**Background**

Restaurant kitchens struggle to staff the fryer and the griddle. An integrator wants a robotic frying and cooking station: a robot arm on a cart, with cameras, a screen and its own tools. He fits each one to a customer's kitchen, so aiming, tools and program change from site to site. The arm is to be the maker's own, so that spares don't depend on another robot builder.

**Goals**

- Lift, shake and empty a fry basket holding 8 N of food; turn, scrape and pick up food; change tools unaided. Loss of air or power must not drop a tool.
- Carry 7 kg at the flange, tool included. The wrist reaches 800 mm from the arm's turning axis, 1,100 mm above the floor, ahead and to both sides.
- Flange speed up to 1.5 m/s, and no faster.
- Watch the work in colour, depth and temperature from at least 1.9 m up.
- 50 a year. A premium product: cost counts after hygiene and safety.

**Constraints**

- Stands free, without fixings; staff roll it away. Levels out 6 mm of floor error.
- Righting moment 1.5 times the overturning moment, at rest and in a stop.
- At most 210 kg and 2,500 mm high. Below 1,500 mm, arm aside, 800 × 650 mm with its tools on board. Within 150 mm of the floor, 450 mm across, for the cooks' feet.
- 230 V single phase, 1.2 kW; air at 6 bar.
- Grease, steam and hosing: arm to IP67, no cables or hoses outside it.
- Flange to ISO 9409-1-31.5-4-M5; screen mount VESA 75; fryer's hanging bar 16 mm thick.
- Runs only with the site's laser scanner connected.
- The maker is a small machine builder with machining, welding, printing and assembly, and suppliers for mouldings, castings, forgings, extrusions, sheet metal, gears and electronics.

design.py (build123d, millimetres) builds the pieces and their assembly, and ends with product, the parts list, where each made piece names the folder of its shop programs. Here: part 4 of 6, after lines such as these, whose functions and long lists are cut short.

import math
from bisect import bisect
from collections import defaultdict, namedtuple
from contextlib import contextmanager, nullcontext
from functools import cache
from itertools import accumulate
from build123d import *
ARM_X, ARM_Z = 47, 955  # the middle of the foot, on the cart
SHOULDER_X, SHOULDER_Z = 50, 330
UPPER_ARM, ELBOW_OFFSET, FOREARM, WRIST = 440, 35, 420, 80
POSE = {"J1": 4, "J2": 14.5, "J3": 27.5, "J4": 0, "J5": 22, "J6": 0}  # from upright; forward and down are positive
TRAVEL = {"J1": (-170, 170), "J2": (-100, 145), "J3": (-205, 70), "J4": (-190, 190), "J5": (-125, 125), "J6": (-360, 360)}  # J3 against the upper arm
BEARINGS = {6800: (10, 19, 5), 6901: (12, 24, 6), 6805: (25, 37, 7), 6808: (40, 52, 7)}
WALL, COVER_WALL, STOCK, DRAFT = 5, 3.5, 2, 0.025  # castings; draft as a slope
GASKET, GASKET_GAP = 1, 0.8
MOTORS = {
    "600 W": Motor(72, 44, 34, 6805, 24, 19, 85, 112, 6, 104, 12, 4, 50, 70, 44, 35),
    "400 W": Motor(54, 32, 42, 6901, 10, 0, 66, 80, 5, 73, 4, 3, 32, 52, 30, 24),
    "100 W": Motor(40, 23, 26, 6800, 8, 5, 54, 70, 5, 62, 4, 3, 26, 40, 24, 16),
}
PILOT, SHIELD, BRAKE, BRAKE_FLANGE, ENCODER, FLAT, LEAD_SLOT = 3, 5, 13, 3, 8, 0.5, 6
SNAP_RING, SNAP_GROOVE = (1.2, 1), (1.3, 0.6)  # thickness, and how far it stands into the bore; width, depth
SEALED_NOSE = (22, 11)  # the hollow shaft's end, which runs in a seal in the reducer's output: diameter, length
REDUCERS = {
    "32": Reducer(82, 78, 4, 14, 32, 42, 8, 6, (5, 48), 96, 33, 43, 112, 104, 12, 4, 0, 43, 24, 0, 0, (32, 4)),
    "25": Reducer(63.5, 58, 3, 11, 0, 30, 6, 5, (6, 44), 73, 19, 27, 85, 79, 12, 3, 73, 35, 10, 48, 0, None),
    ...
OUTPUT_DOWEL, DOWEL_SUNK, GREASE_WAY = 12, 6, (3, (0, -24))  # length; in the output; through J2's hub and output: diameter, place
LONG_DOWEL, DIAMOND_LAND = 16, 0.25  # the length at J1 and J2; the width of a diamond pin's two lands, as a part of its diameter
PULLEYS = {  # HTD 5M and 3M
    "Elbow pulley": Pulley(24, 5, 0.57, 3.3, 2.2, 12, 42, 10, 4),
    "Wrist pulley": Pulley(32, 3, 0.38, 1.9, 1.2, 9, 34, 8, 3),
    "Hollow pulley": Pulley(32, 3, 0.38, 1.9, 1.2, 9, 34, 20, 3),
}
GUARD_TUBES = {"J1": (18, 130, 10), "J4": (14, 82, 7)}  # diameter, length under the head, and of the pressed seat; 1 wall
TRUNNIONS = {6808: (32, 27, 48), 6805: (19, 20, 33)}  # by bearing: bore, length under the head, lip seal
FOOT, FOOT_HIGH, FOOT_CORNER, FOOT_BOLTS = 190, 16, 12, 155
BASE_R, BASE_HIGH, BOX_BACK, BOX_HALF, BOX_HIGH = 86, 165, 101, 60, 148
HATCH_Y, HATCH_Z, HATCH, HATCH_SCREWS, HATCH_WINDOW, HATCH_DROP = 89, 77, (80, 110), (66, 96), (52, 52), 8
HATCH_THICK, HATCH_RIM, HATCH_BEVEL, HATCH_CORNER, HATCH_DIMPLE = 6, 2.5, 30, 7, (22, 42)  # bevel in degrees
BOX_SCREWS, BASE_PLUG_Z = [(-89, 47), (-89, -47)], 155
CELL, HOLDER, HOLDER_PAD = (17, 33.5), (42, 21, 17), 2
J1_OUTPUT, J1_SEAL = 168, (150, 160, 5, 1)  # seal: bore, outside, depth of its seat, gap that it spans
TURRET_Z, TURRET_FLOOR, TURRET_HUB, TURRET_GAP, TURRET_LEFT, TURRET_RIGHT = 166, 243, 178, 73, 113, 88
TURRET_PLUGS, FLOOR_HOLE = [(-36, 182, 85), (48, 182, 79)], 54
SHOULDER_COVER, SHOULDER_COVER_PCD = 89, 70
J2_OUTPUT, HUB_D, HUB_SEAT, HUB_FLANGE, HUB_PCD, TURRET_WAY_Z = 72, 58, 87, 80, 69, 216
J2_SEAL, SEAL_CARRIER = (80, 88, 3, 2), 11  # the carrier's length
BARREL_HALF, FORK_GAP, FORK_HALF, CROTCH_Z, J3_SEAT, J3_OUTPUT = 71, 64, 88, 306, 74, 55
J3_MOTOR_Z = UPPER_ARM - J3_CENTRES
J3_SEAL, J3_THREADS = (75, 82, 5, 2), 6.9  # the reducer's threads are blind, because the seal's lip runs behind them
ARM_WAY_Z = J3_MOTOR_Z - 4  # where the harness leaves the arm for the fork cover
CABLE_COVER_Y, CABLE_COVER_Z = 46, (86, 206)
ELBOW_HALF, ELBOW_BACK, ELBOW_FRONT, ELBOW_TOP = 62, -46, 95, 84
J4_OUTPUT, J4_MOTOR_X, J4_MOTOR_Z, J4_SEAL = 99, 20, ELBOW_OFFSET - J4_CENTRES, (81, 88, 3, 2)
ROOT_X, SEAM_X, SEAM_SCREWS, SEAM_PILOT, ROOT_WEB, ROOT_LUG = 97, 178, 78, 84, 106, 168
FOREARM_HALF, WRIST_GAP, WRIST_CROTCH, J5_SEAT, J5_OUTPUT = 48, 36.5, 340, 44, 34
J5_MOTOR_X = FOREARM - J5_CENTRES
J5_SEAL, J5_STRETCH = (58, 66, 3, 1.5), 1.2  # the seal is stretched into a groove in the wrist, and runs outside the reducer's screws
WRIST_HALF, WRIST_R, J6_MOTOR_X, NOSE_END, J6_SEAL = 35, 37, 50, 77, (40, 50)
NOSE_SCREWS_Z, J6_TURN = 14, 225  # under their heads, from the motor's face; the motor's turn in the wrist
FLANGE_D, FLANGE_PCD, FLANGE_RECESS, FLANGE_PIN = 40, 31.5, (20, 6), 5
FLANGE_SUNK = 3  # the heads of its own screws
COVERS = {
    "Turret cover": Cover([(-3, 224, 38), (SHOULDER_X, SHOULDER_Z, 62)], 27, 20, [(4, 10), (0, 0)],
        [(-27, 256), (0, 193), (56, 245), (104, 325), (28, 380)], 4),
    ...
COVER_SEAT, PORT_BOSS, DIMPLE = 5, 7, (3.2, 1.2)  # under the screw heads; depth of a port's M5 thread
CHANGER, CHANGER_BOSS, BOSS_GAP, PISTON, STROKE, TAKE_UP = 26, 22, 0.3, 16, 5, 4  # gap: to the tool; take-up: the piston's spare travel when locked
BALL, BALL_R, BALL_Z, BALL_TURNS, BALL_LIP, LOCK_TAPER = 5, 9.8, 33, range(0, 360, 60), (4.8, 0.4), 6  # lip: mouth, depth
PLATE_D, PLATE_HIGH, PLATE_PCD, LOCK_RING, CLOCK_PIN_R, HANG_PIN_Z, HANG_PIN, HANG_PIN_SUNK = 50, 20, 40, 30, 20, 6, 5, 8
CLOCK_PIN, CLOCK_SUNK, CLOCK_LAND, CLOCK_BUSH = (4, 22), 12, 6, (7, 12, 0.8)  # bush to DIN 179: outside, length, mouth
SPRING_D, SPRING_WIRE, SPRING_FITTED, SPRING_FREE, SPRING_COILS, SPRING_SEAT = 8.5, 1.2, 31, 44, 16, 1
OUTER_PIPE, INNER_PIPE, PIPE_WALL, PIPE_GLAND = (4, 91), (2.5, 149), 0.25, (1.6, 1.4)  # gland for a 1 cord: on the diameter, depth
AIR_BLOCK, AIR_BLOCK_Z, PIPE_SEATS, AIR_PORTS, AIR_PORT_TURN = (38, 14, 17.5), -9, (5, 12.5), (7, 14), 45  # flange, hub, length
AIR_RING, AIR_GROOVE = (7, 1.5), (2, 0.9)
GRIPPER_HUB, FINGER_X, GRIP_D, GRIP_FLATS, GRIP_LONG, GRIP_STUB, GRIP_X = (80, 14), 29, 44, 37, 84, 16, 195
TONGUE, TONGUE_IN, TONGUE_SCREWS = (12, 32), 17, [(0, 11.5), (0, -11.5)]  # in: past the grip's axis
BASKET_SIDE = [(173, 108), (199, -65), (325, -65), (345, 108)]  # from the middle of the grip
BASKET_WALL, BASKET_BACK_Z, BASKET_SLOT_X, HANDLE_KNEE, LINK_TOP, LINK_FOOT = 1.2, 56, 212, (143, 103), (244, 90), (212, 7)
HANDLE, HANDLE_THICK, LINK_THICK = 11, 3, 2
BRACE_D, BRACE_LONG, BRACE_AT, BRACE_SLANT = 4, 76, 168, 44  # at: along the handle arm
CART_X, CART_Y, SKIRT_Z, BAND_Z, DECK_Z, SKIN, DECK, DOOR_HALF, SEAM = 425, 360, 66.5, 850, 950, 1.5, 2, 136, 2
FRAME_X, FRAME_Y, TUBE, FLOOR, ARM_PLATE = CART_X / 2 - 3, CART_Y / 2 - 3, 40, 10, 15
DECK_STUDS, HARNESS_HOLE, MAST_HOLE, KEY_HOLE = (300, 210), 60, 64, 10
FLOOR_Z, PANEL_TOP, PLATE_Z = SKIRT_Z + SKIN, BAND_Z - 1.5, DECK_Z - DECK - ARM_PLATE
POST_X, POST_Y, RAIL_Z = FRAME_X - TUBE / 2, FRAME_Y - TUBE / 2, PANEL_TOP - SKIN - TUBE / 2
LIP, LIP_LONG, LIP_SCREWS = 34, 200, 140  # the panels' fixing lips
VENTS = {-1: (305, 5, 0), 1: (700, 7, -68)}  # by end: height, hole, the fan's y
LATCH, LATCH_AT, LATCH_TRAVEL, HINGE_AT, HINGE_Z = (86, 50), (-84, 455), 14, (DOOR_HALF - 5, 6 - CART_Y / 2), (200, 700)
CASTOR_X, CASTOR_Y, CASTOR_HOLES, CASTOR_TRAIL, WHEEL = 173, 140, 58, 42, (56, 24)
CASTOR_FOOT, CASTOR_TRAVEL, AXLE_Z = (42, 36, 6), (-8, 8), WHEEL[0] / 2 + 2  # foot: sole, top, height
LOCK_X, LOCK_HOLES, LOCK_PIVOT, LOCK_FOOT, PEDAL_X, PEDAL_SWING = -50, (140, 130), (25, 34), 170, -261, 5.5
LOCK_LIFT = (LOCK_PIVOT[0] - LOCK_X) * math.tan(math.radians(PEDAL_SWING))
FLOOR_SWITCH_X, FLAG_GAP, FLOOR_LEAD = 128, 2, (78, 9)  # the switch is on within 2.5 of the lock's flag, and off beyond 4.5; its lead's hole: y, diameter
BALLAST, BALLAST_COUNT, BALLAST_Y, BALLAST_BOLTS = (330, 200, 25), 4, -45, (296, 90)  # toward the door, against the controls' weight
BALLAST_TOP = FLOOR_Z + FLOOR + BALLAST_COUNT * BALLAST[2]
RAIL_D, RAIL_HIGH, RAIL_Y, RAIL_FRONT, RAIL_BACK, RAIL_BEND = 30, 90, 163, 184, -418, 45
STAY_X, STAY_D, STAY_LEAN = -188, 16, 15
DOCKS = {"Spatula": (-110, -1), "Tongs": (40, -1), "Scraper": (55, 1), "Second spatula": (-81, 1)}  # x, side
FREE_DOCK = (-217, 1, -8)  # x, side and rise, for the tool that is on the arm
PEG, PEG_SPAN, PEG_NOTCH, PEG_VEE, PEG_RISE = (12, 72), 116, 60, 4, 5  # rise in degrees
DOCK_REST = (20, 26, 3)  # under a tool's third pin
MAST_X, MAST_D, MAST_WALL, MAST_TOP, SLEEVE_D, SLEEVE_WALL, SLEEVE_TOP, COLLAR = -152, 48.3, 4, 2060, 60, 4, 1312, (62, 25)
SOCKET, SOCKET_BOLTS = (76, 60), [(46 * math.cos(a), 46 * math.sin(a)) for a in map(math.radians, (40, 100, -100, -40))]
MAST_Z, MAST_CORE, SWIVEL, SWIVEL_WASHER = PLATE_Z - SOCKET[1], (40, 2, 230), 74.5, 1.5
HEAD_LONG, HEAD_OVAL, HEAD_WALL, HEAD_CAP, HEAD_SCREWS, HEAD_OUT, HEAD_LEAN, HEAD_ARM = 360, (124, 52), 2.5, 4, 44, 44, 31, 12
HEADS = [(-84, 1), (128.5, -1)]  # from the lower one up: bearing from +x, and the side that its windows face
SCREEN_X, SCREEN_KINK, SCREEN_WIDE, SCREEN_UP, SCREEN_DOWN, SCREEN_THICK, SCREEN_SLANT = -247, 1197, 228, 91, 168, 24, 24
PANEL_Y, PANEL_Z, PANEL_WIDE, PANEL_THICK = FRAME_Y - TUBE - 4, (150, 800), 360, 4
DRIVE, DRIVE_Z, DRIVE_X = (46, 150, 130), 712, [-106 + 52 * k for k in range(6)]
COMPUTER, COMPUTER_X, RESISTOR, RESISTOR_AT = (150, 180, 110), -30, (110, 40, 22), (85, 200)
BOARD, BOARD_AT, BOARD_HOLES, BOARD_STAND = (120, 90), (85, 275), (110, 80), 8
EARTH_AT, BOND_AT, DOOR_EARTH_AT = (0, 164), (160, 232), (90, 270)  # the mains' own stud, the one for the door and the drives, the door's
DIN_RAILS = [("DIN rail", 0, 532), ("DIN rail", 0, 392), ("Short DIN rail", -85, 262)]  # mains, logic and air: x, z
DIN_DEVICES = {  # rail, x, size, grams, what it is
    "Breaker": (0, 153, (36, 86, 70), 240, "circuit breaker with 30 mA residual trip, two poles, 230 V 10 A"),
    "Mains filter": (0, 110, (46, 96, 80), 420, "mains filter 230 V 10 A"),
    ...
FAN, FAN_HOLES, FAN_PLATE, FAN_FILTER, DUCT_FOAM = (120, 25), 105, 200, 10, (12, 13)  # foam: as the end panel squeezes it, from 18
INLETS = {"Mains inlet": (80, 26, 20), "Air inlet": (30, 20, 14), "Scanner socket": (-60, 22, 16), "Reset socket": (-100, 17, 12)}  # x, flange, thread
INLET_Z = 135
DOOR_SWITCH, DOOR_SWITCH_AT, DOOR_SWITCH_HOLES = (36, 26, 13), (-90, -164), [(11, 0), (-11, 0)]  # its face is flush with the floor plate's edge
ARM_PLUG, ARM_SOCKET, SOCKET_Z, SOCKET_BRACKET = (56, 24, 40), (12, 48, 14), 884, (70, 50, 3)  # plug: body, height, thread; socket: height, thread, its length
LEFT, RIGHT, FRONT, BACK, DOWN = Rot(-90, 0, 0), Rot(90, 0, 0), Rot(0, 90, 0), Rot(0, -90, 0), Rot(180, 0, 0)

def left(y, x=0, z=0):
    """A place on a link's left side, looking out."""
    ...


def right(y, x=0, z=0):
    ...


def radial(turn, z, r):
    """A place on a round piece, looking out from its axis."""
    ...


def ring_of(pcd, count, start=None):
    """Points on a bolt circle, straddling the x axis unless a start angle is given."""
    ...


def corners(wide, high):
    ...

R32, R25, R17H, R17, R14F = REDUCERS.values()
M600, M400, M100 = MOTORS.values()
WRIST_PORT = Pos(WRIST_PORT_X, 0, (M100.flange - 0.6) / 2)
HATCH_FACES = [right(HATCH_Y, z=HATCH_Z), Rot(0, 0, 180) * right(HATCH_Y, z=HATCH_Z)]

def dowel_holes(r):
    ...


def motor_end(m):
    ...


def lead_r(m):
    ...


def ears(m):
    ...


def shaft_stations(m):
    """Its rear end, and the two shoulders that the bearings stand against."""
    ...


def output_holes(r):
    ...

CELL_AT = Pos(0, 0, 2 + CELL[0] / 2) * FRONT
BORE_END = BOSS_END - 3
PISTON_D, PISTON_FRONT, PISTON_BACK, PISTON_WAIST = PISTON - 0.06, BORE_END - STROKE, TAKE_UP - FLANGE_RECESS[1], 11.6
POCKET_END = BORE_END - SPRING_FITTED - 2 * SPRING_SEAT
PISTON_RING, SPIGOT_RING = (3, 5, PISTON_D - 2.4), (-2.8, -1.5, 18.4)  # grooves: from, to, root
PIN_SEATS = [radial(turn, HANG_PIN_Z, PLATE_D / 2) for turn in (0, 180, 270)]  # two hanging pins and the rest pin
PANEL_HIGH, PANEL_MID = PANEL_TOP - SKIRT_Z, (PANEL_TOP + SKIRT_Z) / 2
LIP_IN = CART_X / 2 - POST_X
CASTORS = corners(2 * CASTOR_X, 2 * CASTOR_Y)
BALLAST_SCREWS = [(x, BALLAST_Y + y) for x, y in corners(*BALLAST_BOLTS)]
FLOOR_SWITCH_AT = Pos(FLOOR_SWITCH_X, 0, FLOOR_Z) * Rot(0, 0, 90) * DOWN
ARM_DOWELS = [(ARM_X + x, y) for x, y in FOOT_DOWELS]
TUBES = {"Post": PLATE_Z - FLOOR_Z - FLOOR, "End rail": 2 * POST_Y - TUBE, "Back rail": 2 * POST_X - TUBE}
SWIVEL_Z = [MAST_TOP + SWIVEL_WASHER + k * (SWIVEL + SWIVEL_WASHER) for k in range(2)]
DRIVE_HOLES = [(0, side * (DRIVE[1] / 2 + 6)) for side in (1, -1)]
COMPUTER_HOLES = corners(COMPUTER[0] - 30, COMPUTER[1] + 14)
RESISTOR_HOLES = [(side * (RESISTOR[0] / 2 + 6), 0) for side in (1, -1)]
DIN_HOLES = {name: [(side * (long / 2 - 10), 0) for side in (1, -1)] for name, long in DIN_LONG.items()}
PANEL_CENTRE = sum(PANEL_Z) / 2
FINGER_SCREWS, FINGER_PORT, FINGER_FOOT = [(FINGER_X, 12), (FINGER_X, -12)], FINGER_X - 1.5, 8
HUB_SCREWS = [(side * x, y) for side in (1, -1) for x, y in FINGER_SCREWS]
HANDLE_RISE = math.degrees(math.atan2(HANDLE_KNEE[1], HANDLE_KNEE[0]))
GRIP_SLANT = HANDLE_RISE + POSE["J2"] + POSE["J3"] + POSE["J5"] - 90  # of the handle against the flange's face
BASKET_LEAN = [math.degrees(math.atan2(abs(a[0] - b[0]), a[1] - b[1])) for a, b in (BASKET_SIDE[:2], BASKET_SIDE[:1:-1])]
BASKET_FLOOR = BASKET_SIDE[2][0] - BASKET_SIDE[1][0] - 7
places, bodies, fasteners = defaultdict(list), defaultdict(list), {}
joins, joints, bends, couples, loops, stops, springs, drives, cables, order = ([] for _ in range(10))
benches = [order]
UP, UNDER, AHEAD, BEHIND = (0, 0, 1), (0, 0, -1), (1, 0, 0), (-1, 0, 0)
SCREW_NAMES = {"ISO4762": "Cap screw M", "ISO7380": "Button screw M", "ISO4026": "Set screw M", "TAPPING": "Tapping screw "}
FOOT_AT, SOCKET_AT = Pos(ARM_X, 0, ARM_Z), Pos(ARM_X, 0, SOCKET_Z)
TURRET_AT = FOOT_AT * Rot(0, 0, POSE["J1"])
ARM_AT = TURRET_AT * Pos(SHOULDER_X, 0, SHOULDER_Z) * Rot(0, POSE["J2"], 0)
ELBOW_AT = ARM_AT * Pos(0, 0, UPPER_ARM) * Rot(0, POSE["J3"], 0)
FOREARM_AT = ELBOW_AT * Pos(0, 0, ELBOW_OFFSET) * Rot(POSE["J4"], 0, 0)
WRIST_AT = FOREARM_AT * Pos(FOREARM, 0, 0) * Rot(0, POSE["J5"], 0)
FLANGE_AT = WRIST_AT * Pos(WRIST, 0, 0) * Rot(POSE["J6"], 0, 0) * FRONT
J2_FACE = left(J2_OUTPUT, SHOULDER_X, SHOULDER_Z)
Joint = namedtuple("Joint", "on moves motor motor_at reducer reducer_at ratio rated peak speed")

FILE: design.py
AXES = {
    "J1": Joint("cart", "turret", "600 W", FOOT_AT * Pos(0, 0, J1_OUTPUT - R32.rear) * Rot(0, 0, 180),
        "32", FOOT_AT * Pos(0, 0, J1_OUTPUT), -120, 110, 200, 90),
    "J2": Joint("turret", "upper arm", "600 W", ARM_AT * left(J2_OUTPUT - R32.rear) * Rot(0, 0, -90), "32", ARM_AT * left(J2_OUTPUT), 120, 150, 245, 60),
    "J3": Joint("upper arm", "elbow", "400 W", ARM_AT * left(J3_SEAT + M400.thick, z=J3_MOTOR_Z) * Rot(0, 0, 90),
        "25", ARM_AT * right(-J3_OUTPUT, z=UPPER_ARM), 100, 70, 110, 90),
    "J4": Joint("elbow", "forearm", "100 W", ELBOW_AT * Pos(J4_MOTOR_X, 0, J4_MOTOR_Z) * FRONT * Rot(0, 0, 180),
        "17 hollow", ELBOW_AT * Pos(J4_OUTPUT, 0, ELBOW_OFFSET) * FRONT, -80, 16.6, 40, 240),
    "J5": Joint("forearm", "wrist", "100 W", FOREARM_AT * left(J5_SEAT + M100.thick, J5_MOTOR_X) * Rot(0, 0, 180),
        "17", FOREARM_AT * right(-J5_OUTPUT, FOREARM), 100, 16.6, 37, 240),
    "J6": Joint("wrist", "flange", "100 W", WRIST_AT * Pos(J6_MOTOR_X, 0, 0) * FRONT * Rot(0, 0, J6_TURN), "14 flange",
        WRIST_AT * Pos(J6_MOTOR_X + R14F.rear, 0, 0) * FRONT * Rot(0, 0, J6_TURN), -100, 9.4, 17, 300),
}


def spot(at, *point):
    return [round(c, 3) for c in (at * Pos(*point)).position]


def way(at, toward=UP):
    return [round(c, 6) for c in (at * Pos(*toward)).position - at.position]


def place(name, body, at, **joined):
    places[name].append(at)
    copy = f"{name}-{len(places[name])}"
    bodies[body].append(copy)
    joins.extend([copy, other, kind] for kind, others in joined.items() for other in ([others] if isinstance(others, str) else others))
    return copy

def step(copies, at=Location(), travel=0, toward=UP, **more):
    benches[-1].append({"put": list(copies), **({"from": way(at, toward), "travel": travel} if travel else {}), **more})
    return copies


def fit(name, body, at, travel=0, toward=UP, **joined):
    """One copy in a step of its own; it comes from `toward` in its own frame."""
    return step([place(name, body, at, **joined)], at, travel, toward)[0]


@contextmanager
def group(name, at, travel, toward=UP, **more):
    """What is fitted inside is built aside, and then put in as one."""
    benches.append([])
    yield
    order.append({"group": name, "steps": benches.pop()})
    step(["@" + name], at, travel, toward, **more)


def screws(standard, d, long, body, at, points=((0, 0),), travel=20):
    name = f"{SCREW_NAMES[standard]}{d}x{long}"
    fasteners[name] = (standard, d, long)
    return step([place(name, body, at * Pos(*p)) for p in points], at, long + travel)


def by_way_of(at, *moves):
    """Gives the last step a way in of several moves, from its place outward."""
    benches[-1][-1] = {"put": benches[-1][-1]["put"], "path": [way(at, move) for move in moves]}


def nuts(d, body, at, points=((0, 0),)):
    return step([place(f"Lock nut M{d}", body, at * Pos(*p)) for p in points], at, 15)


def joint(name, kind, on, moves, at, toward=UP, **more):
    joints.append({"name": name, "type": kind, "on": on, "moves": moves, "at": spot(at), "axis": way(at, toward), **more})


def bearing(number, outer_body, inner_body, at, travel, toward, seat=None, shaft=None):
    rings = place(f"Outer ring {number}", outer_body, at, press=seat or []), place(f"Inner ring {number}", inner_body, at, press=shaft or [])
    return step(rings, at, travel, toward)


def close_cover(name, body, face):
    cover = COVERS[name]
    fit(f"{name} gasket", body, face * Pos(0, 0, (GASKET_GAP - GASKET) / 2), 30)
    fit(name, body, face * Pos(0, 0, GASKET_GAP), 40)
    screws("ISO4762", cover.thread, 12 if cover.thread == 4 else 10, body, face * Pos(0, 0, GASKET_GAP + COVER_SEAT), cover.screws)
    for p in cover.ports:
        screws("ISO4026", 5, 6, body, face * Pos(0, 0, GASKET_GAP + cover.high - 0.5), [p])


def carrier(axis):
    """The link that carries a joint's motor: J2's lies in the link that it turns."""
    return AXES[axis].moves if axis == "J2" else AXES[axis].on


def air_ports(encoder_at):
    return [encoder_at * radial(AIR_PORT_TURN, AIR_BLOCK_Z - z, AIR_BLOCK[1] / 2) for z in AIR_PORTS]


def build_air_feed(encoder_at):
    """The encoder's two screws hold it."""
    at = encoder_at * Pos(0, 0, AIR_BLOCK_Z)
    step([place("Air block spacer", "wrist", at * Pos(*p)) for p in ears(M100)], at, 15, UNDER)
    with group("air feed", at, INNER_PIPE[1], UNDER):
        air = fit("Air block", "wrist", at)
        fit("Outer air pipe", "wrist", at * Pos(0, 0, -PIPE_SEATS[0]), 15, glue=air)
        fit("Inner air pipe", "wrist", at * Pos(0, 0, -PIPE_SEATS[1]), OUTER_PIPE[1] + 15, glue=air)
        for port_at in air_ports(encoder_at):
            fit("Hose barb", "wrist", port_at, 15)
    screws("ISO4762", 2.5, 16, "wrist", at * Pos(0, 0, -3) * DOWN, ears(M100))


def motor_lug(axis):
    """Under one of the brake's screws, which carries the earth on into the housing and so into the link."""
    m = MOTORS[AXES[axis].motor]
    return plug_frame(axis) * Pos(0, 0, BRAKE - BRAKE_FLANGE) * DOWN * Pos(*ring_of(2 * lead_r(m), 4)[0]) * Rot(0, 0, -45)


def build_motor(axis):
    j, on, rotor = AXES[axis], carrier(axis), f"{axis} rotor"
    size, at, m = j.motor, j.motor_at, MOTORS[j.motor]
    _, rear_shoulder, front_shoulder = shaft_stations(m)
    shield_at = at * Pos(0, 0, motor_end(m))
    brake_at = shield_at * Pos(0, 0, -SHIELD)
    encoder_at = brake_at * Pos(0, 0, -BRAKE)
    housing = fit(f"Motor housing {size}", on, at)
    _, front_ring = bearing(m.bearing, on, rotor, at * Pos(0, 0, front_shoulder), 70, UNDER, seat=housing)
    step([place(f"Snap ring {size}", on, at * Pos(0, 0, front_shoulder - SNAP_RING[0]))], in_place="opened")
    stator = fit(f"Stator {size}", on, at, 60, UNDER, glue=housing)
    with group(f"{axis} rotor", at, 90, UNDER):
        shaft = fit(f"Motor shaft {size}", rotor, at, press=front_ring)
        magnets = fit(f"Rotor {size}", rotor, at, 70, UNDER, glue=shaft)
        bearing(m.bearing, on, rotor, at * Pos(0, 0, rear_shoulder - BEARINGS[m.bearing][2]), 40, UNDER, shaft=shaft)
    fit(f"Wave washer {size}", on, shield_at * Pos(0, 0, 1 - SHIELD), 40, UNDER)
    shield = fit(f"End shield {size}", on, shield_at, 40, UNDER)
    brake, _ = step([place(f"Brake {size}", on, brake_at), place(f"Brake disc {size}", rotor, brake_at)], at, 30, UNDER)
    fit("Lead bush", on, brake_at * Pos(lead_r(m), 0, -BRAKE_FLANGE), 25, UNDER, press=shield)
    screws("ISO4762", 3, 14, on, brake_at * Pos(0, 0, -BRAKE_FLANGE) * DOWN, ring_of(2 * lead_r(m), 4)[1:])
    fit("Motor earth lug", on, motor_lug(axis), 25)
    screws("ISO4762", 3, 14, on, motor_lug(axis) * Pos(0, 0, 0.5))
    step([place(f"Encoder {size}", on, encoder_at), place(f"Code disc {size}", rotor, encoder_at)], at, 15, UNDER)
    fit(f"Motor plug {size}", on, encoder_at, 15, UNDER, glue=brake)
    if axis == "J6":
        build_air_feed(encoder_at)
    else:
        screws("ISO4762", 2.5, 6, on, encoder_at * Pos(0, 0, -2) * DOWN, ears(m))
    joint(f"{axis} rotor", "hinge", on, rotor, at)
    drives.append({"joint": axis, "by": [stator, magnets], "rated": j.rated, "peak": j.peak, "speed": j.speed, "brake": True})
    return shaft


def build_reducer(axis, output_at, travel=0, shaft=None):
    """On a motor's shaft, or with an input shaft of its own for a belt. Lip seals keep its grease from the motor and out of a hollow shaft."""
    j, on, r = AXES[axis], carrier(axis), REDUCERS[AXES[axis].reducer]
    spinner = f"{axis} rotor" if shaft else f"{axis} input"
    cam_at = j.motor_at * Pos(0, 0, r.rear) if shaft else j.reducer_at
    output_body = j.on if axis == "J2" else j.moves
    with group(f"{axis} gear", j.reducer_at, travel) if shaft else nullcontext():
        parts = step([place(f"Reducer housing {j.reducer}", on, j.reducer_at), place(f"Flexspline {j.reducer}", output_body, output_at),
            place(f"Wave generator {j.reducer}", spinner, cam_at, glue=shaft or [])])
        if r.seal:
            fit(f"Lip seal {r.shaft}x{r.seal[0]}", on, j.motor_at * Pos(0, 0, PILOT + 0.2), 15, UNDER, press=parts[0])
        if r is R32:
            fit(f"Lip seal {SEALED_NOSE[0]}x{r.bore}", output_body, output_at * Pos(0, 0, -9) * DOWN, 20, UNDER, press=parts[1])
        if r is R17:
            output_dowels(r, output_body, output_at * DOWN, glue=parts[1])
    if not shaft:
        joint(spinner, "hinge", on, spinner, j.reducer_at)
    couples.append({"follows": spinner, "drive": axis, "ratio": j.ratio, "between": [parts[2], parts[1]], "unit": True})


def output_dowels(r, body, face, **held):
    """They clock the link, and back up its screws' friction; no press bears on the reducer. `face` looks into the piece that holds them."""
    for kind, (x, y) in zip(("Dowel", "Diamond pin"), dowel_holes(r)):
        at = face * Pos(x, y, -DOWEL_SUNK) * Rot(0, 0, math.degrees(math.atan2(y, x)))
        fit(f"{kind} {r.dowel[0]}x{LONG_DOWEL if r is R32 else OUTPUT_DOWEL}", body, at, 20, UNDER, **held)


def direct_drive(axis, output_at):
    build_reducer(axis, output_at, 75, build_motor(axis))


def set_pulley(name, body, at, toward):
    p = PULLEYS[name]
    long = 4 if p.bore > 12 else 2 * p.screw
    pulley = fit(name, body, at, 25, toward)
    screws("ISO4026", p.screw, long, body, at * Pos(p.bore / 2 - FLAT + long, 0, (p.width + 1) / 2) * FRONT)
    return pulley


def belt_drive(axis, pulley, driven, output_at, seat_screws, flange_screws):
    """Reducer and motor go in with their pulleys on; the motor is then shifted to tension the belt."""
    j, p = AXES[axis], PULLEYS[pulley]
    m, r, inline = MOTORS[j.motor], REDUCERS[j.reducer], axis == "J4"
    with group(f"{axis} reducer", j.reducer_at, 90, UP if inline else UNDER):
        build_reducer(axis, output_at)
        wheel = set_pulley(driven, f"{axis} input", j.reducer_at * (Pos(0, 0, p.width - r.tip) * DOWN if inline else Pos(0, 0, -r.tip)),
            UP if inline else UNDER)
    screws("ISO4762", r.screw, flange_screws, j.on, j.reducer_at * (Pos(0, 0, -r.front) if inline else Pos(0, 0, -r.rear) * DOWN), ring_of(r.pcd, r.count), 30)
    with group(f"{axis} motor", j.motor_at, 100, UNDER if inline else UP):
        build_motor(axis)
        pinion = set_pulley(pulley, f"{axis} rotor", j.motor_at * Pos(0, 0, m.nose - p.width), UP)
    screws("ISO4762", m.screw, seat_screws, j.on, j.motor_at * (Pos(0, 0, -m.thick) * DOWN if inline else Location()),
        ring_of(m.pcd, m.count), 70 if inline else 20)
    middle = Vector(spot(j.motor_at, 0, 0, m.nose - p.width / 2))
    along = Vector(spot(j.reducer_at, 0, 0, p.width / 2 - r.tip)) - middle
    belt = place(f"{axis} belt", j.on, Plane(middle, along, way(j.motor_at)).location)
    step([belt], in_place="wound")
    couples.append({"follows": f"{axis} rotor", "drive": f"{axis} input", "between": [pinion, wheel], "belt": belt})


def trunnion(number, axis, face, cheek, link):
    j, (shaft, _, wide) = AXES[axis], BEARINGS[number]
    fit(f"Lip seal {shaft}x{TRUNNIONS[number][2]}", j.on, face * Pos(0, 0, -wide - 0.3) * DOWN, 30, UNDER, press=cheek)
    with group(f"{axis} trunnion", face, 45):  # a stepped drift bears on its head and on the outer ring, so the balls take no force
        pin = fit(f"Trunnion {number}", j.moves, face, press=link)
        bearing(number, j.on, j.moves, face * Pos(0, 0, -wide), 30, UNDER, seat=cheek, shaft=pin)


def output_screws(axis, long, body, at, travel):
    r = REDUCERS[AXES[axis].reducer]
    screws("ISO4762", r.out_screw, long, body, at, output_holes(r), travel)


HOLDER_AT = FOOT_AT * HATCH_FACES[1] * Pos(0, -HATCH_DROP, GASKET_GAP - HOLDER_PAD) * DOWN
CONTACTS = [HOLDER_AT * CELL_AT * end * Pos(0, 0, CELL[1] / 2) for end in (Location(), DOWN)]


def build_battery(hatch):
    """It comes out with the hatch, and its cell is changed by hand."""
    pad = fit("Holder pad", "cart", HOLDER_AT * Pos(0, 0, -HOLDER_PAD), 10, glue=hatch)
    holder, *_ = step([place("Cell holder", "cart", HOLDER_AT, glue=pad), *(place("Cell contact", "cart", at) for at in CONTACTS)], HOLDER_AT, 10)
    fit("Encoder cell", "cart", CONTACTS[1] * DOWN, 25, BEHIND, snap=holder)


def build_arm():
    # The ranges are the controller's, which also keeps the arm out of the mast, screen and cart. There are no hard stops
    for axis, at in (("J1", TURRET_AT), ("J2", ARM_AT * LEFT), ("J3", ELBOW_AT * LEFT), ("J4", FOREARM_AT * FRONT), ("J5", WRIST_AT * LEFT), ("J6", FLANGE_AT)):
        joint(axis, "hinge", AXES[axis].on, AXES[axis].moves, at, range=[end - POSE[axis] for end in TRAVEL[axis]])

    base = fit("Base", "cart", FOOT_AT, 40)
    step([place("Washer M10", "cart", FOOT_AT * Pos(*p, FOOT_HIGH - 1)) for p in corners(FOOT_BOLTS, FOOT_BOLTS)], FOOT_AT, 20)
    screws("ISO4762", 10, 40, "cart", FOOT_AT * Pos(0, 0, FOOT_HIGH + 1), corners(FOOT_BOLTS, FOOT_BOLTS))
    with group("J1 drive", FOOT_AT, 130):
        direct_drive("J1", TURRET_AT * Pos(0, 0, J1_OUTPUT))
    screws("ISO4762", R32.screw, 25, "cart", AXES["J1"].reducer_at * Pos(0, 0, -R32.front), ring_of(R32.pcd, R32.count), 40)
    for k, face in enumerate(FOOT_AT * face for face in HATCH_FACES):
        fit("Hatch gasket", "cart", face * Pos(0, 0, (GASKET_GAP - GASKET) / 2), 20)
        with group(f"hatch {k + 1}", face, 40):
            hatch = fit("Hatch", "cart", face * Pos(0, 0, GASKET_GAP))
            if k:
                build_battery(hatch)
        screws("ISO4762", 4, 10, "cart", face * Pos(0, 0, GASKET_GAP + HATCH_RIM), corners(*HATCH_SCREWS))
    screws("ISO7380", 6, 8, "cart", FOOT_AT * Pos(0, 0, BOX_HIGH), BOX_SCREWS)
    screws("ISO7380", 6, 8, "cart", FOOT_AT * radial(180, BASE_PLUG_Z, BASE_R))
    fit("J1 face seal", "cart", FOOT_AT * Pos(0, 0, BASE_HIGH - J1_SEAL[2]), 20, press=base)

    with group("turret", TURRET_AT, GUARD_TUBES["J1"][1]):
        turret = fit("Turret", "turret", TURRET_AT)
        output_dowels(R32, "turret", TURRET_AT * Pos(0, 0, J1_OUTPUT), press=turret)
        fit("J1 guard tube", "turret", TURRET_AT * Pos(0, 0, TURRET_HUB), 210, press=turret)
    output_screws("J1", 20, "turret", TURRET_AT * Pos(0, 0, TURRET_HUB), 75)
    fit("Turret cable grip", "turret", TURRET_AT * right(TURRET_GAP + 6, z=TURRET_WAY_Z), 30, press=turret)
    fit("Floor plug", "turret", TURRET_AT * Pos(0, 0, TURRET_FLOOR), 15, press=turret)
    for x, z, y in TURRET_PLUGS:
        for side in (left, right):
            screws("ISO7380", 6, 8, "turret", TURRET_AT * side(y, x, z))

    with group("upper arm", TURRET_AT, 160):
        arm = fit("Upper arm", "upper arm", ARM_AT)
        fit("Upper arm cable grip", "upper arm", ARM_AT * right(FORK_GAP + WALL, z=ARM_WAY_Z), 35, press=arm)
        with group("J2 drive", ARM_AT * LEFT, 130):
            direct_drive("J2", TURRET_AT * J2_FACE)
        screws("ISO4762", R32.screw, 25, "upper arm", AXES["J2"].reducer_at * Pos(0, 0, -R32.front), ring_of(R32.pcd, R32.count), 40)
        mouth = fit("Seal carrier", "upper arm", ARM_AT * left(BARREL_HALF), 25, glue=arm)
        fit("J2 face seal", "upper arm", ARM_AT * left(BARREL_HALF - J2_SEAL[2]), 15, press=mouth)
    hub = TURRET_AT * left(HUB_SEAT, SHOULDER_X, SHOULDER_Z)
    with group("shoulder hub", hub, 55):
        output_dowels(R32, "turret", TURRET_AT * J2_FACE, press=fit("Shoulder hub", "turret", hub))
    output_screws("J2", 20, "turret", hub * Pos(0, 0, -4), 35)
    screws("ISO4762", 5, 16, "turret", hub * Pos(0, 0, 7), ring_of(HUB_PCD, 8), 25)
    face = TURRET_AT * left(TURRET_LEFT, SHOULDER_X, SHOULDER_Z)
    fit("Shoulder cover gasket", "turret", face * Pos(0, 0, -3 - (GASKET_GAP + GASKET) / 2), 15)
    fit("Shoulder cover", "turret", face, 20)
    step([place("Sealing washer M4", "turret", face * Pos(*p, -4.5)) for p in ring_of(SHOULDER_COVER_PCD, 4)], face, 15)
    screws("ISO4762", 4, 20, "turret", face * Pos(0, 0, -4), ring_of(SHOULDER_COVER_PCD, 4))
    screws("ISO4026", 8, 8, "turret", face, [(0, -26)])
    trunnion(6808, "J2", TURRET_AT * right(TURRET_RIGHT, SHOULDER_X, SHOULDER_Z), turret, arm)

    with group("elbow", ARM_AT, 200):
        elbow = fit("Elbow", "elbow", ELBOW_AT)
        output_dowels(R25, "elbow", ELBOW_AT * right(-J3_OUTPUT), press=elbow)
        fit("J3 face seal", "elbow", ELBOW_AT * left(ELBOW_HALF - J3_SEAL[2]), 15, press=elbow)
    belt_drive("J3", "Elbow pulley", "Elbow pulley", ELBOW_AT * right(-J3_OUTPUT), 12, 14)
    output_screws("J3", 16, "elbow", ELBOW_AT * right(8 - J3_OUTPUT), 140)
    trunnion(6808, "J3", ARM_AT * right(FORK_HALF - 9, z=UPPER_ARM), arm, elbow)
    belt_drive("J4", "Wrist pulley", "Hollow pulley", FOREARM_AT * Pos(J4_OUTPUT, 0, 0) * FRONT, 10, 16)
    fit("J4 face seal", "elbow", ELBOW_AT * Pos(ELBOW_FRONT - J4_SEAL[2], 0, ELBOW_OFFSET) * FRONT, 20, press=elbow)

    web = FOREARM_AT * Pos(ROOT_WEB, 0, 0) * FRONT
    with group("forearm root", web, GUARD_TUBES["J4"][1]):
        root = fit("Forearm root", "forearm", FOREARM_AT)
        fit("J4 guard tube", "forearm", web, 160, press=root)
    output_screws("J4", 16, "forearm", web, 75)
    with group("forearm", FOREARM_AT, 30, AHEAD):
        forearm = fit("Forearm", "forearm", FOREARM_AT)
        fit("Forearm cable grip", "forearm", FOREARM_AT * Pos(SEAM_X - 3, 0, 0) * BACK, 20, press=forearm)
    lugs = FOREARM_AT * Pos(ROOT_LUG, 0, 0) * BACK
    for x, y in corners(SEAM_SCREWS, SEAM_SCREWS):
        screws("ISO4762", 5, 20, "forearm", lugs, [(x, y)])
        by_way_of(lugs, (0, 0, 24), (0.6 * x, 0.6 * y, 0), (0, 3 * y, 0))

    with group("wrist", FOREARM_AT, 100, AHEAD):
        wrist = fit("Wrist", "wrist", WRIST_AT)
        fit("J5 face seal", "wrist", WRIST_AT * left(WRIST_HALF - J5_SEAL[2]), 15, press=wrist)
        screws("ISO4026", 5, 6, "wrist", WRIST_AT * WRIST_PORT)
    belt_drive("J5", "Wrist pulley", "Wrist pulley", WRIST_AT * right(-J5_OUTPUT), 12, 12)
    output_screws("J5", 8, "wrist", WRIST_AT * right(3 - J5_OUTPUT), 85)
    trunnion(6805, "J5", FOREARM_AT * right(FOREARM_HALF, FOREARM), forearm, wrist)
    nose, j6_face = AXES["J6"].motor_at, FLANGE_AT * Pos(0, 0, J6_MOTOR_X + R14F.rear - WRIST)
    with group("J6 drive", nose, 90):
        direct_drive("J6", j6_face)
        screws("ISO4762", R14F.screw, 12, "wrist", AXES["J6"].reducer_at * Pos(0, 0, -R14F.front), ring_of(R14F.pcd, R14F.count))
    cap = fit("Nose cap", "wrist", nose, 75)
    screws("ISO4762", M100.screw, 25, "wrist", nose * Pos(0, 0, NOSE_SCREWS_Z), ring_of(M100.pcd, M100.count))
    fit("Lip seal 40x50", "wrist", nose * Pos(0, 0, NOSE_END - J6_MOTOR_X - 4.5), 55, press=cap)
    with group("tool flange", FLANGE_AT, 60):
        flange = fit("Tool flange", "flange", FLANGE_AT)
        output_dowels(R14F, "flange", j6_face, press=flange)
    fit("Outer pipe O-ring", "flange", FLANGE_AT * Pos(0, 0, -FLANGE_RECESS[1] - PIPE_GLAND[1] / 2), 55, press=flange)  # the lock's air pushes it home
    output_screws("J6", 12, "flange", FLANGE_AT * Pos(0, 0, -FLANGE_SUNK), 20)

    close_cover("Turret cover", "turret", TURRET_AT * right(TURRET_RIGHT))
    close_cover("Cable cover", "upper arm", ARM_AT * right(CABLE_COVER_Y))
    close_cover("Elbow top cover", "elbow", ELBOW_AT * Pos(0, 0, ELBOW_TOP))
    close_cover("Elbow back cover", "elbow", ELBOW_AT * Pos(ELBOW_BACK, 0, 0) * BACK)
    for turn, side in ((0, right), (180, left)):
        close_cover("Fork cover", "upper arm", ARM_AT * Rot(0, 0, turn) * right(FORK_HALF))
        close_cover("Forearm cover", "forearm", FOREARM_AT * side(FOREARM_HALF))


def air_ring(tool, body, at):
    fit("Air O-ring", body, at * Pos(0, 0, 0.6 - AIR_GROOVE[1]), 10, press=tool)


def build_tool_plate(body, at):
    plate_copy = fit("Tool plate", body, at)
    fit("Lock ring", body, at, 30, press=plate_copy)
    fit("Clocking bush", body, at * Pos(0, CLOCK_PIN_R), 20, UNDER, press=plate_copy)
    for name, seat in zip(("Hanging pin", "Hanging pin", "Rest pin"), PIN_SEATS):
        fit(name, body, at * seat * Pos(0, 0, -HANG_PIN_SUNK), 20, press=plate_copy)


def build_changer():
    along = lambda z: FLANGE_AT * Pos(0, 0, z)
    seats = [FLANGE_AT * radial(turn, BALL_Z, BALL_R) for turn in BALL_TURNS]
    with group("changer", FLANGE_AT, 55):
        body = fit("Changer body", "flange", FLANGE_AT)
        fit("Dowel 5x10", "flange", FLANGE_AT * Pos(FLANGE_PCD / 2, 0, -5), 15, UNDER, press=body)
        fit("Clocking pin", "flange", FLANGE_AT * Pos(0, CLOCK_PIN_R, CHANGER - CLOCK_SUNK), 25, press=body)
        step([place("Spigot O-ring", "flange", along(sum(SPIGOT_RING[:2]) / 2))], in_place="opened")
        fit("Inner pipe O-ring", "flange", along(BORE_END + PIPE_GLAND[1] / 2), 50, UNDER)
        fit("Spring seat", "flange", along(BORE_END - SPRING_SEAT), 50, UNDER)
        spring = fit("Lock spring", "flange", along(POCKET_END + SPRING_SEAT), 50, UNDER)
        with group("piston", FLANGE_AT, 50, UNDER):
            piston = fit("Piston", "piston", FLANGE_AT)
            step([place("Piston O-ring", "piston", along(sum(PISTON_RING[:2]) / 2))], in_place="opened")
            fit("Inner pipe O-ring", "piston", along(POCKET_END - PIPE_GLAND[1] / 2), 30)
            fit("Spring seat", "piston", along(POCKET_END), 30)
        balls = [fit("Lock ball", "flange", at, 15) for at in seats]
    screws("ISO4762", 5, 20, "flange", along(12), ring_of(FLANGE_PCD, 4))
    joint("tool lock", "slide", "flange", "piston", FLANGE_AT, range=[0, STROKE])
    stops.extend([{"joint": "tool lock", "at": 0, "between": [piston, balls[0]]}, {"joint": "tool lock", "at": STROKE, "between": [piston, body]}])
    springs.append({"copy": spring, "from": ["flange", spot(along(BORE_END - SPRING_SEAT))], "to": ["piston", spot(along(POCKET_END + SPRING_SEAT))]})
    drives.append({"joint": "tool lock", "by": [body, piston], "rated": 100, "peak": 115, "speed": 50})  # 6 bar, against a spring of 38 to 52 N

    hub_at = along(CHANGER + PLATE_HIGH)
    face = hub_at * Pos(0, 0, GRIPPER_HUB[1])
    released = {copy: way(FLANGE_AT, (0, 0, STROKE)) for copy in bodies["piston"]} | {ball: way(at, (0, 0, PISTON_WAIST / 2 + BALL / 2 - BALL_R))
        for ball, at in zip(balls, seats)}
    with group("basket gripper", FLANGE_AT, 30, aside=released):
        build_tool_plate("flange", along(CHANGER))
        with group("fingers", hub_at, 20):
            air_ring(fit("Gripper hub", "flange", hub_at), "flange", hub_at * DOWN)
            for turn in (0, 180):
                screws("ISO4026", 5, 6, "flange", hub_at * radial(turn, GRIPPER_HUB[1] / 2, GRIPPER_HUB[0] / 2 - 0.3))
            fit("Tongue", "flange", face, 20)
            screws("ISO4762", 4, 12, "flange", hub_at * Pos(0, 0, 8) * DOWN, TONGUE_SCREWS)
            for k, at in enumerate((face, face * Rot(0, 0, 180)), 1):
                name = f"gripper finger {k}"  # at 8 degrees its hook has moved out by 8; it needs 5.8 to clear the grip
                unit = step([place("Soft finger foot", "flange", at), place("Soft finger", name, at)], at, 20)
                joint(name, "hinge", "flange", name, at * left(0, FINGER_X + 1, FINGER_FOOT), range=[0, 8], flexes=unit[1])
                drives.append({"joint": name, "by": unit, "rated": 0.3, "peak": 0.35, "speed": 60})
            screws("ISO4762", 3, 12, "flange", hub_at * Pos(0, 0, 8) * DOWN, HUB_SCREWS)
        screws("ISO4762", 4, 12, "flange", face * Pos(0, 0, -8), ring_of(PLATE_PCD, 4), 80)


def build_basket():
    at, grip_at = Pos(*spot(FLANGE_AT, 0, 0, GRIP_X - WRIST)) * Rot(0, 0, POSE["J1"]) * RIGHT, FLANGE_AT * Pos(0, 0, GRIP_X - WRIST) * RIGHT
    half, (x, y), flat = GRIP_LONG / 2, BASKET_SIDE[1], Rot(-90, 0, 0)
    with group("basket", FLANGE_AT, 60):
        floor = fit("Basket floor", "flange", at * Pos(x + 3.5, y) * flat)
        front = fit("Basket front", "flange", at * Pos(x + 3.5 + BASKET_FLOOR, y + BASKET_WALL) * Rot(0, 0, 90 - BASKET_LEAN[1]) * flat, 20, AHEAD, weld=floor)
        for hand in (1, -1):
            layer = lambda z, thick: at * Pos(0, 0, z if hand > 0 else -z - thick)
            outward, face = (0, 0, hand), lambda z, p: at * Pos(*p, hand * z) * (Location() if hand > 0 else DOWN)
            side = fit("Basket side", "flange", layer(half - BASKET_WALL, BASKET_WALL), 20, outward, weld=[floor, front])
            arm = fit("Handle arm", "flange", layer(half, HANDLE_THICK), 20, outward)
            fit("Link spacer", "flange", face(half, LINK_FOOT), 20)
            fit("Basket link", "flange", layer(half + HANDLE_THICK, LINK_THICK), 20, outward)
            for p in (LINK_TOP, LINK_FOOT):
                screws("ISO7380", 5, 12, "flange", face(half + HANDLE_THICK + LINK_THICK, p))
                nuts(5, "flange", face(half - BASKET_WALL, p) * DOWN)
            brace_at = at * Rot(0, 0, HANDLE_RISE) * Pos(BRACE_AT, -5.85, hand * (half + BRACE_D / 2)) * Rot(0, 0, -HANDLE_RISE - BRACE_SLANT) * FRONT
            fit("Brace", "flange", brace_at, 20, (-hand, 0, 0), weld=[arm, side])
        fit("Grip", "flange", grip_at, 40, way(Rot(0, 0, GRIP_SLANT), AHEAD))
        for turn in (Location(), DOWN):
            screws("ISO7380", 5, 12, "flange", at * turn * Pos(0, 0, half + HANDLE_THICK))


FAN_PLATES = {-1: "Fan plate", 1: "Outlet plate"}


def build_frame():
    floor_at = Pos(0, 0, FLOOR_Z)
    floor = fit("Floor plate", "cart", floor_at)
    posts = {(x > 0, y > 0): fit("Post", "cart", Pos(x, y, FLOOR_Z + FLOOR + TUBES["Post"] / 2), 30, weld=floor) for x, y in corners(2 * POST_X, 2 * POST_Y)}
    fit("Control panel", "cart", right(-PANEL_Y - PANEL_THICK, z=PANEL_CENTRE), 800, (0, 1, 0), weld=[posts[k, True] for k in (True, False)])
    fit("Back rail", "cart", Pos(0, POST_Y, RAIL_Z) * BACK, 150, AHEAD, weld=[posts[k, True] for k in (True, False)])
    for side in (1, -1):
        ends = [posts[side > 0, k] for k in (True, False)]
        fit("End rail", "cart", Pos(side * POST_X, 0, RAIL_Z) * Rot(0, 0, 90) * BACK, 150, AHEAD, weld=ends)
        fit(FAN_PLATES[side], "cart", duct_face(side) * Pos(0, 0, -PANEL_THICK), 40, UNDER, weld=ends)
    fit("Arm plate", "cart", Pos(0, 0, PLATE_Z), 30, weld=list(posts.values()))

    for k, (x, y) in enumerate(CASTORS, 1):
        at = Pos(x, y) * Rot(0, 0, 0 if x > 0 else 180)
        axle = at * left(0, CASTOR_TRAIL, AXLE_Z)
        _, housing, _, foot = step([place("Castor plate", "cart", at), place("Castor body", f"castor {k}", at),
            place("Castor wheel", f"wheel {k}", axle), place("Castor foot", f"foot {k}", at)], at, 30, UNDER)
        screws("ISO7380", 6, 12, "cart", Pos(x, y, FLOOR_Z - 4) * DOWN, corners(CASTOR_HOLES, CASTOR_HOLES), 60)
        joint(f"castor {k}", "hinge", "cart", f"castor {k}", at * Pos(0, 0, FLOOR_Z - 10))
        joint(f"wheel {k}", "hinge", f"castor {k}", f"wheel {k}", axle)
        joint(f"foot {k}", "slide", f"castor {k}", f"foot {k}", at * Pos(0, 0, 20), range=list(CASTOR_TRAVEL), holds_by=[housing, foot])
    frame, _, pedal = step([place("Floor lock frame", "cart", Location()), place("Floor lock foot", "lock foot", Pos(LOCK_X, 0)),
        place("Floor lock pedal", "pedal", Location())], travel=30, toward=UNDER)
    screws("ISO7380", 6, 10, "cart", Pos(LOCK_X, 0, FLOOR_Z - 4) * DOWN, corners(*LOCK_HOLES), 60)
    joint("pedal", "hinge", "cart", "pedal", left(0, *LOCK_PIVOT), range=[0, PEDAL_SWING], holds_by=[frame, pedal])
    joint("lock foot", "slide", "cart", "lock foot", Pos(LOCK_X, 0, LOCK_PIVOT[1]), range=[0, round(LOCK_LIFT, 2)])
    loops.append({"between": ["pedal", "lock foot"], "type": "slot", "at": [LOCK_X, 0, LOCK_PIVOT[1]], "axis": [0, 1, 0], "along": [1, 0, 0]})
    fit("Floor switch", "cart", FLOOR_SWITCH_AT, 60, (-1, 0, 0))
    screws("ISO4762", 4, 20, "cart", FLOOR_SWITCH_AT * Pos(0, 0, DOOR_SWITCH[2]), DOOR_SWITCH_HOLES)
    fit("Floor grommet", "cart", floor_at * Pos(FLOOR_SWITCH_X, FLOOR_LEAD[0], FLOOR), 20, press=floor)
    for k in range(BALLAST_COUNT):
        fit("Ballast", "cart", floor_at * Pos(0, BALLAST_Y, FLOOR + k * BALLAST[2]), 300, (0, -1, 0))
    step([place("Washer M10", "cart", Pos(x, y, BALLAST_TOP)) for x, y in BALLAST_SCREWS], travel=20)
    screws("ISO4762", 10, 120, "cart", Pos(0, 0, BALLAST_TOP + 2), BALLAST_SCREWS)
    fit("Mast socket", "cart", Pos(MAST_X, 0, PLATE_Z), 120, BEHIND)
    screws("ISO4762", 8, 20, "cart", Pos(MAST_X, 0, PLATE_Z - 10) * DOWN, SOCKET_BOLTS)
    by_way_of(Location(), (0, 0, -30), (120, 0, 0), (0, -300, 0))
    fit("Socket bracket", "cart", SOCKET_AT * Pos(0, 0, -SOCKET_BRACKET[2]), 30, UNDER, weld="Arm plate-1")
    return posts[True, False]


def duct_face(side):
    """On a fan plate, looking into the cabinet."""
    return Rot(0, 0, -90 * side) * right(-POST_X - 5, z=VENTS[side][0])


def fan_face(side):
    return Pos(0, VENTS[side][2]) * duct_face(side)


def on_panel(x, z):
    return right(-PANEL_Y, x, z)


COMPUTER_AT = Pos(COMPUTER_X, BALLAST_Y, BALLAST_TOP) * Rot(0, 0, 90)

# Each looks out of its sheet, with its first lug toward x.
EARTH_STUDS = {"mains": on_panel(*EARTH_AT) * Rot(0, 0, -90), "bond": on_panel(*BOND_AT) * Rot(0, 0, 90), "door": left(SKIN - CART_Y / 2, *DOOR_EARTH_AT)}


def lug_at(stud, k=0):
    return stud * Pos(0, 0, 1 + 0.8 * k) * Rot(0, 0, 180 * k)


def earth_stud(body, at, sheet, lugs=1):
    fit("Earth stud", body, at, 20, weld=sheet)
    for k in range(lugs):
        fit("Earth lug", body, lug_at(at, k), 20)
    nuts(5, body, lug_at(at, lugs))


def fit_fan(side):
    fit("Fan filter", "cart", fan_face(side), 30)
    fit("Fan", "cart", fan_face(side) * Pos(0, 0, FAN_FILTER), 30)
    screws("ISO4762", 4, 40, "cart", fan_face(side) * Pos(0, 0, FAN_FILTER + FAN[1]), corners(FAN_HOLES, FAN_HOLES))


def fill_rail(row, rail):
    for name, (on, x, *_) in DIN_DEVICES.items():
        if on == row:
            fit(name, "cart", on_panel(x, DIN_RAILS[row][2]), 130, snap=rail)


def build_controls():
    earth_stud("cart", EARTH_STUDS["mains"], "Control panel-1")
    earth_stud("cart", EARTH_STUDS["bond"], "Control panel-1", 2)
    switch_at = Pos(*DOOR_SWITCH_AT, FLOOR_Z + FLOOR)
    fit("Door switch", "cart", switch_at, 30)
    screws("ISO4762", 4, 20, "cart", switch_at * Pos(0, 0, DOOR_SWITCH[2]), DOOR_SWITCH_HOLES)
    fit("Arm socket", "cart", SOCKET_AT, 120)
    fit("Arm socket nut", "cart", SOCKET_AT * Pos(0, 0, -SOCKET_BRACKET[2]) * DOWN, 25)
    for x in DRIVE_X:
        fit("Servo drive", "cart", on_panel(x, DRIVE_Z), 330)
        if x + DRIVE[0] / 2 > DOOR_HALF:
            by_way_of(on_panel(x, DRIVE_Z), (0, 0, DRIVE[2] + 5), (-DRIVE[0], 0, 0), (0, 0, 200))
        screws("ISO7380", 4, 6, "cart", on_panel(x, DRIVE_Z) * Pos(0, 0, 2), DRIVE_HOLES, 140)
    fit("Braking resistor", "cart", on_panel(*RESISTOR_AT), 100)
    screws("ISO7380", 4, 6, "cart", on_panel(*RESISTOR_AT) * Pos(0, 0, 2), RESISTOR_HOLES, 140)
    rails = []
    for name, x, z in DIN_RAILS:
        rails.append(fit(name, "cart", on_panel(x, z), 100))
        screws("ISO7380", 4, 6, "cart", on_panel(x, z) * Pos(0, 0, 1), DIN_HOLES[name])
    fill_rail(2, rails[2])
    fit_fan(-1)
    for row in (1, 0):
        fill_rail(row, rails[row])
    at = on_panel(*BOARD_AT)
    step([place("Board spacer", "cart", at * Pos(*p)) for p in corners(*BOARD_HOLES)], at, 130)
    fit("Output board", "cart", at * Pos(0, 0, BOARD_STAND), 130)
    screws("ISO4762", 3, 14, "cart", at * Pos(0, 0, BOARD_STAND + 1.6), corners(*BOARD_HOLES))
    fit("Vision computer", "cart", COMPUTER_AT, 260, BEHIND)
    screws("ISO7380", 4, 8, "cart", COMPUTER_AT * Pos(0, 0, 2), COMPUTER_HOLES, 140)


def build_door(hinge_post):
    door_at = right(CART_Y / 2, z=PANEL_MID)
    latch_at = right(CART_Y / 2, *LATCH_AT)
    with group("door", door_at, 80):
        door = fit("Door", "door", door_at)
        fit("Door rib", "door", right(CART_Y / 2 - SKIN, z=sum(HINGE_Z) / 2) * DOWN, 20, weld=door)
        ribs = [fit("Hinge rib", "door", right(CART_Y / 2 - SKIN, z=z) * DOWN * Rot(0, 0, 90), 20, weld=door) for z in HINGE_Z]
        earth_stud("door", EARTH_STUDS["door"], door)
        step([place("Latch case", "door", latch_at, weld=door), place("Latch slide", "latch", latch_at)], latch_at, 30)
        fit("Latch bolt", "latch", latch_at, 40, BEHIND)
        for at, rib in zip((Pos(*HINGE_AT, z) for z in HINGE_Z), ribs):
            step([place("Hinge door leaf", "door", at, weld=rib), place("Hinge post leaf", "cart", at, weld=hinge_post)], at, 30, (0, 1, 0))
    joint("latch", "slide", "door", "latch", latch_at, AHEAD, range=[0, LATCH_TRAVEL], holds_by=["Latch case-1", "Latch slide-1"])
    joint("door", "hinge", "cart", "door", Pos(*HINGE_AT, PANEL_MID), range=[0, 98], after={"latch": LATCH_TRAVEL})


def build_panels():
    for side in (1, -1):
        for y in (FAN_PLATE - DUCT_FOAM[0], DUCT_FOAM[0] - FAN_PLATE):
            fit("Duct foam", "cart", duct_face(side) * Pos(0, y / 2, -PANEL_THICK) * DOWN, 20, glue=f"{FAN_PLATES[side]}-1")
    for name, turn, out in (("Back panel", 0, CART_Y / 2), ("End panel", 90, CART_X / 2), ("Outlet panel", 270, CART_X / 2)):
        with group(f"panel {turn}", Rot(0, 0, turn), 100, (0, 1, 0)):
            panel = fit(name, "cart", Rot(0, 0, turn) * right(-out, z=PANEL_MID))
            for side in (1, -1) if turn else ():
                edge = Rot(0, 0, turn) * Plane((side * CART_Y / 2, DOOR_HALF + SEAM, PANEL_MID), (0, 1, 0), (0, 0, side)).location
                seal = fit("Seam seal", "cart", edge, 15, BEHIND, glue=panel)
                bends.extend([[seal, "Door-1"]] * (edge.position.Y < 0))
            for inlet, (x, _, _) in INLETS.items() if turn == 0 else ():
                fit(inlet, "cart", left(out, x, INLET_Z), 30)
                fit(f"{inlet} nut", "cart", right(SKIN - out, x, INLET_Z), 25)
        at, holes = Rot(0, 0, turn) * Pos(0, out - LIP_IN), [(side * LIP_SCREWS / 2, 0) for side in (1, -1)]
        screws("ISO7380", 4, 8, "cart", at * Pos(0, 0, SKIRT_Z) * DOWN, holes)
        screws("ISO7380", 4, 8, "cart", at * Pos(0, 0, PANEL_TOP), holes, 110)


def peg_at(x, side, rise=PEG_RISE):
    return Pos(x, side * RAIL_Y, DECK_Z + RAIL_HIGH) * Rot(0, 0, side * 90) * Rot(0, 90 - rise, 0) * Rot(0, 0, 180) * Pos(0, 0, RAIL_D / 2)


def pins_at(*dock):
    """Where the axis of a parked tool's pins lies, in the vee of a peg."""
    return Vector(spot(peg_at(*dock), PEG[0] / 2 - PEG_VEE + HANG_PIN / math.sqrt(2), 0, PEG_NOTCH))


def rest_at(x, side, *rise):
    """It stands out level from the rail, and holds the tool plate level by its third pin."""
    _, long, thick = DOCK_REST
    top = pins_at(x, side, *rise).Z - HANG_PIN / 2
    nearest = min(abs(z - DECK_Z - RAIL_HIGH) for z in (top, top - thick))
    return Pos(x, side * (RAIL_Y + math.sqrt((RAIL_D / 2) ** 2 - nearest**2) + long / 2), top - thick)


def build_deck():
    top = Pos(0, 0, DECK_Z)
    with group("deck", top, 120):
        deck = fit("Deck", "cart", top * DOWN)
        stays = [fit("Rail stay", "cart", top * Pos(STAY_X, side * RAIL_Y) * Rot(0, STAY_LEAN, 0), 20, weld=deck) for side in (1, -1)]
        rail = fit("Rail", "cart", top, 30, weld=[deck, *stays])
        step([place("Deck stud", "cart", top * Pos(*p, -DECK) * DOWN, weld=deck) for p in corners(*DECK_STUDS)], top, 30, UNDER)
        for x, *lie in [*DOCKS.values(), FREE_DOCK]:
            for dx in (PEG_SPAN / 2, -PEG_SPAN / 2):
                fit("Dock peg", "cart", peg_at(x + dx, *lie), 20, weld=rail)
            fit("Dock rest", "cart", rest_at(x, *lie), 20, (0, lie[0], 0), weld=rail)
    under = Pos(0, 0, PLATE_Z) * DOWN
    for x, y in corners(*DECK_STUDS):
        for name, z in (("Deck washer", 0), ("Lock nut M5", 2)):
            fit(name, "cart", under * Pos(x, y, z))
            by_way_of(Location(), (0, 0, -20), (ARM_X - x, y, 0), (0, 0, 180))
    fit("Mast grommet", "cart", top * MAST_AT, 20, press=deck)
    riser = fit("Riser", "cart", FOOT_AT * Pos(0, 0, DECK_Z - ARM_Z), 20)
    fit("Arm plug", "cart", SOCKET_AT * Pos(0, 0, ARM_SOCKET[0]), 90)
    fit("Harness grommet", "cart", FOOT_AT, 35, press=riser)
    step([place("Dowel 6x30", "cart", Pos(x, y, PLATE_Z + 3), press="Arm plate-1") for x, y in ARM_DOWELS], travel=40)


SCREEN_AT = Pos(SCREEN_X, 0, SCREEN_KINK) * Rot(0, 0, -90) * RIGHT
MAST_AT = Pos(MAST_X, 0, 0)


def head_at(k):
    bearing_from_x, side = HEADS[k]
    return MAST_AT * radial(bearing_from_x, SWIVEL_Z[k] + SWIVEL / 2, HEAD_OUT) * Rot(0, 0, -HEAD_LEAN if side > 0 else 180 + HEAD_LEAN)
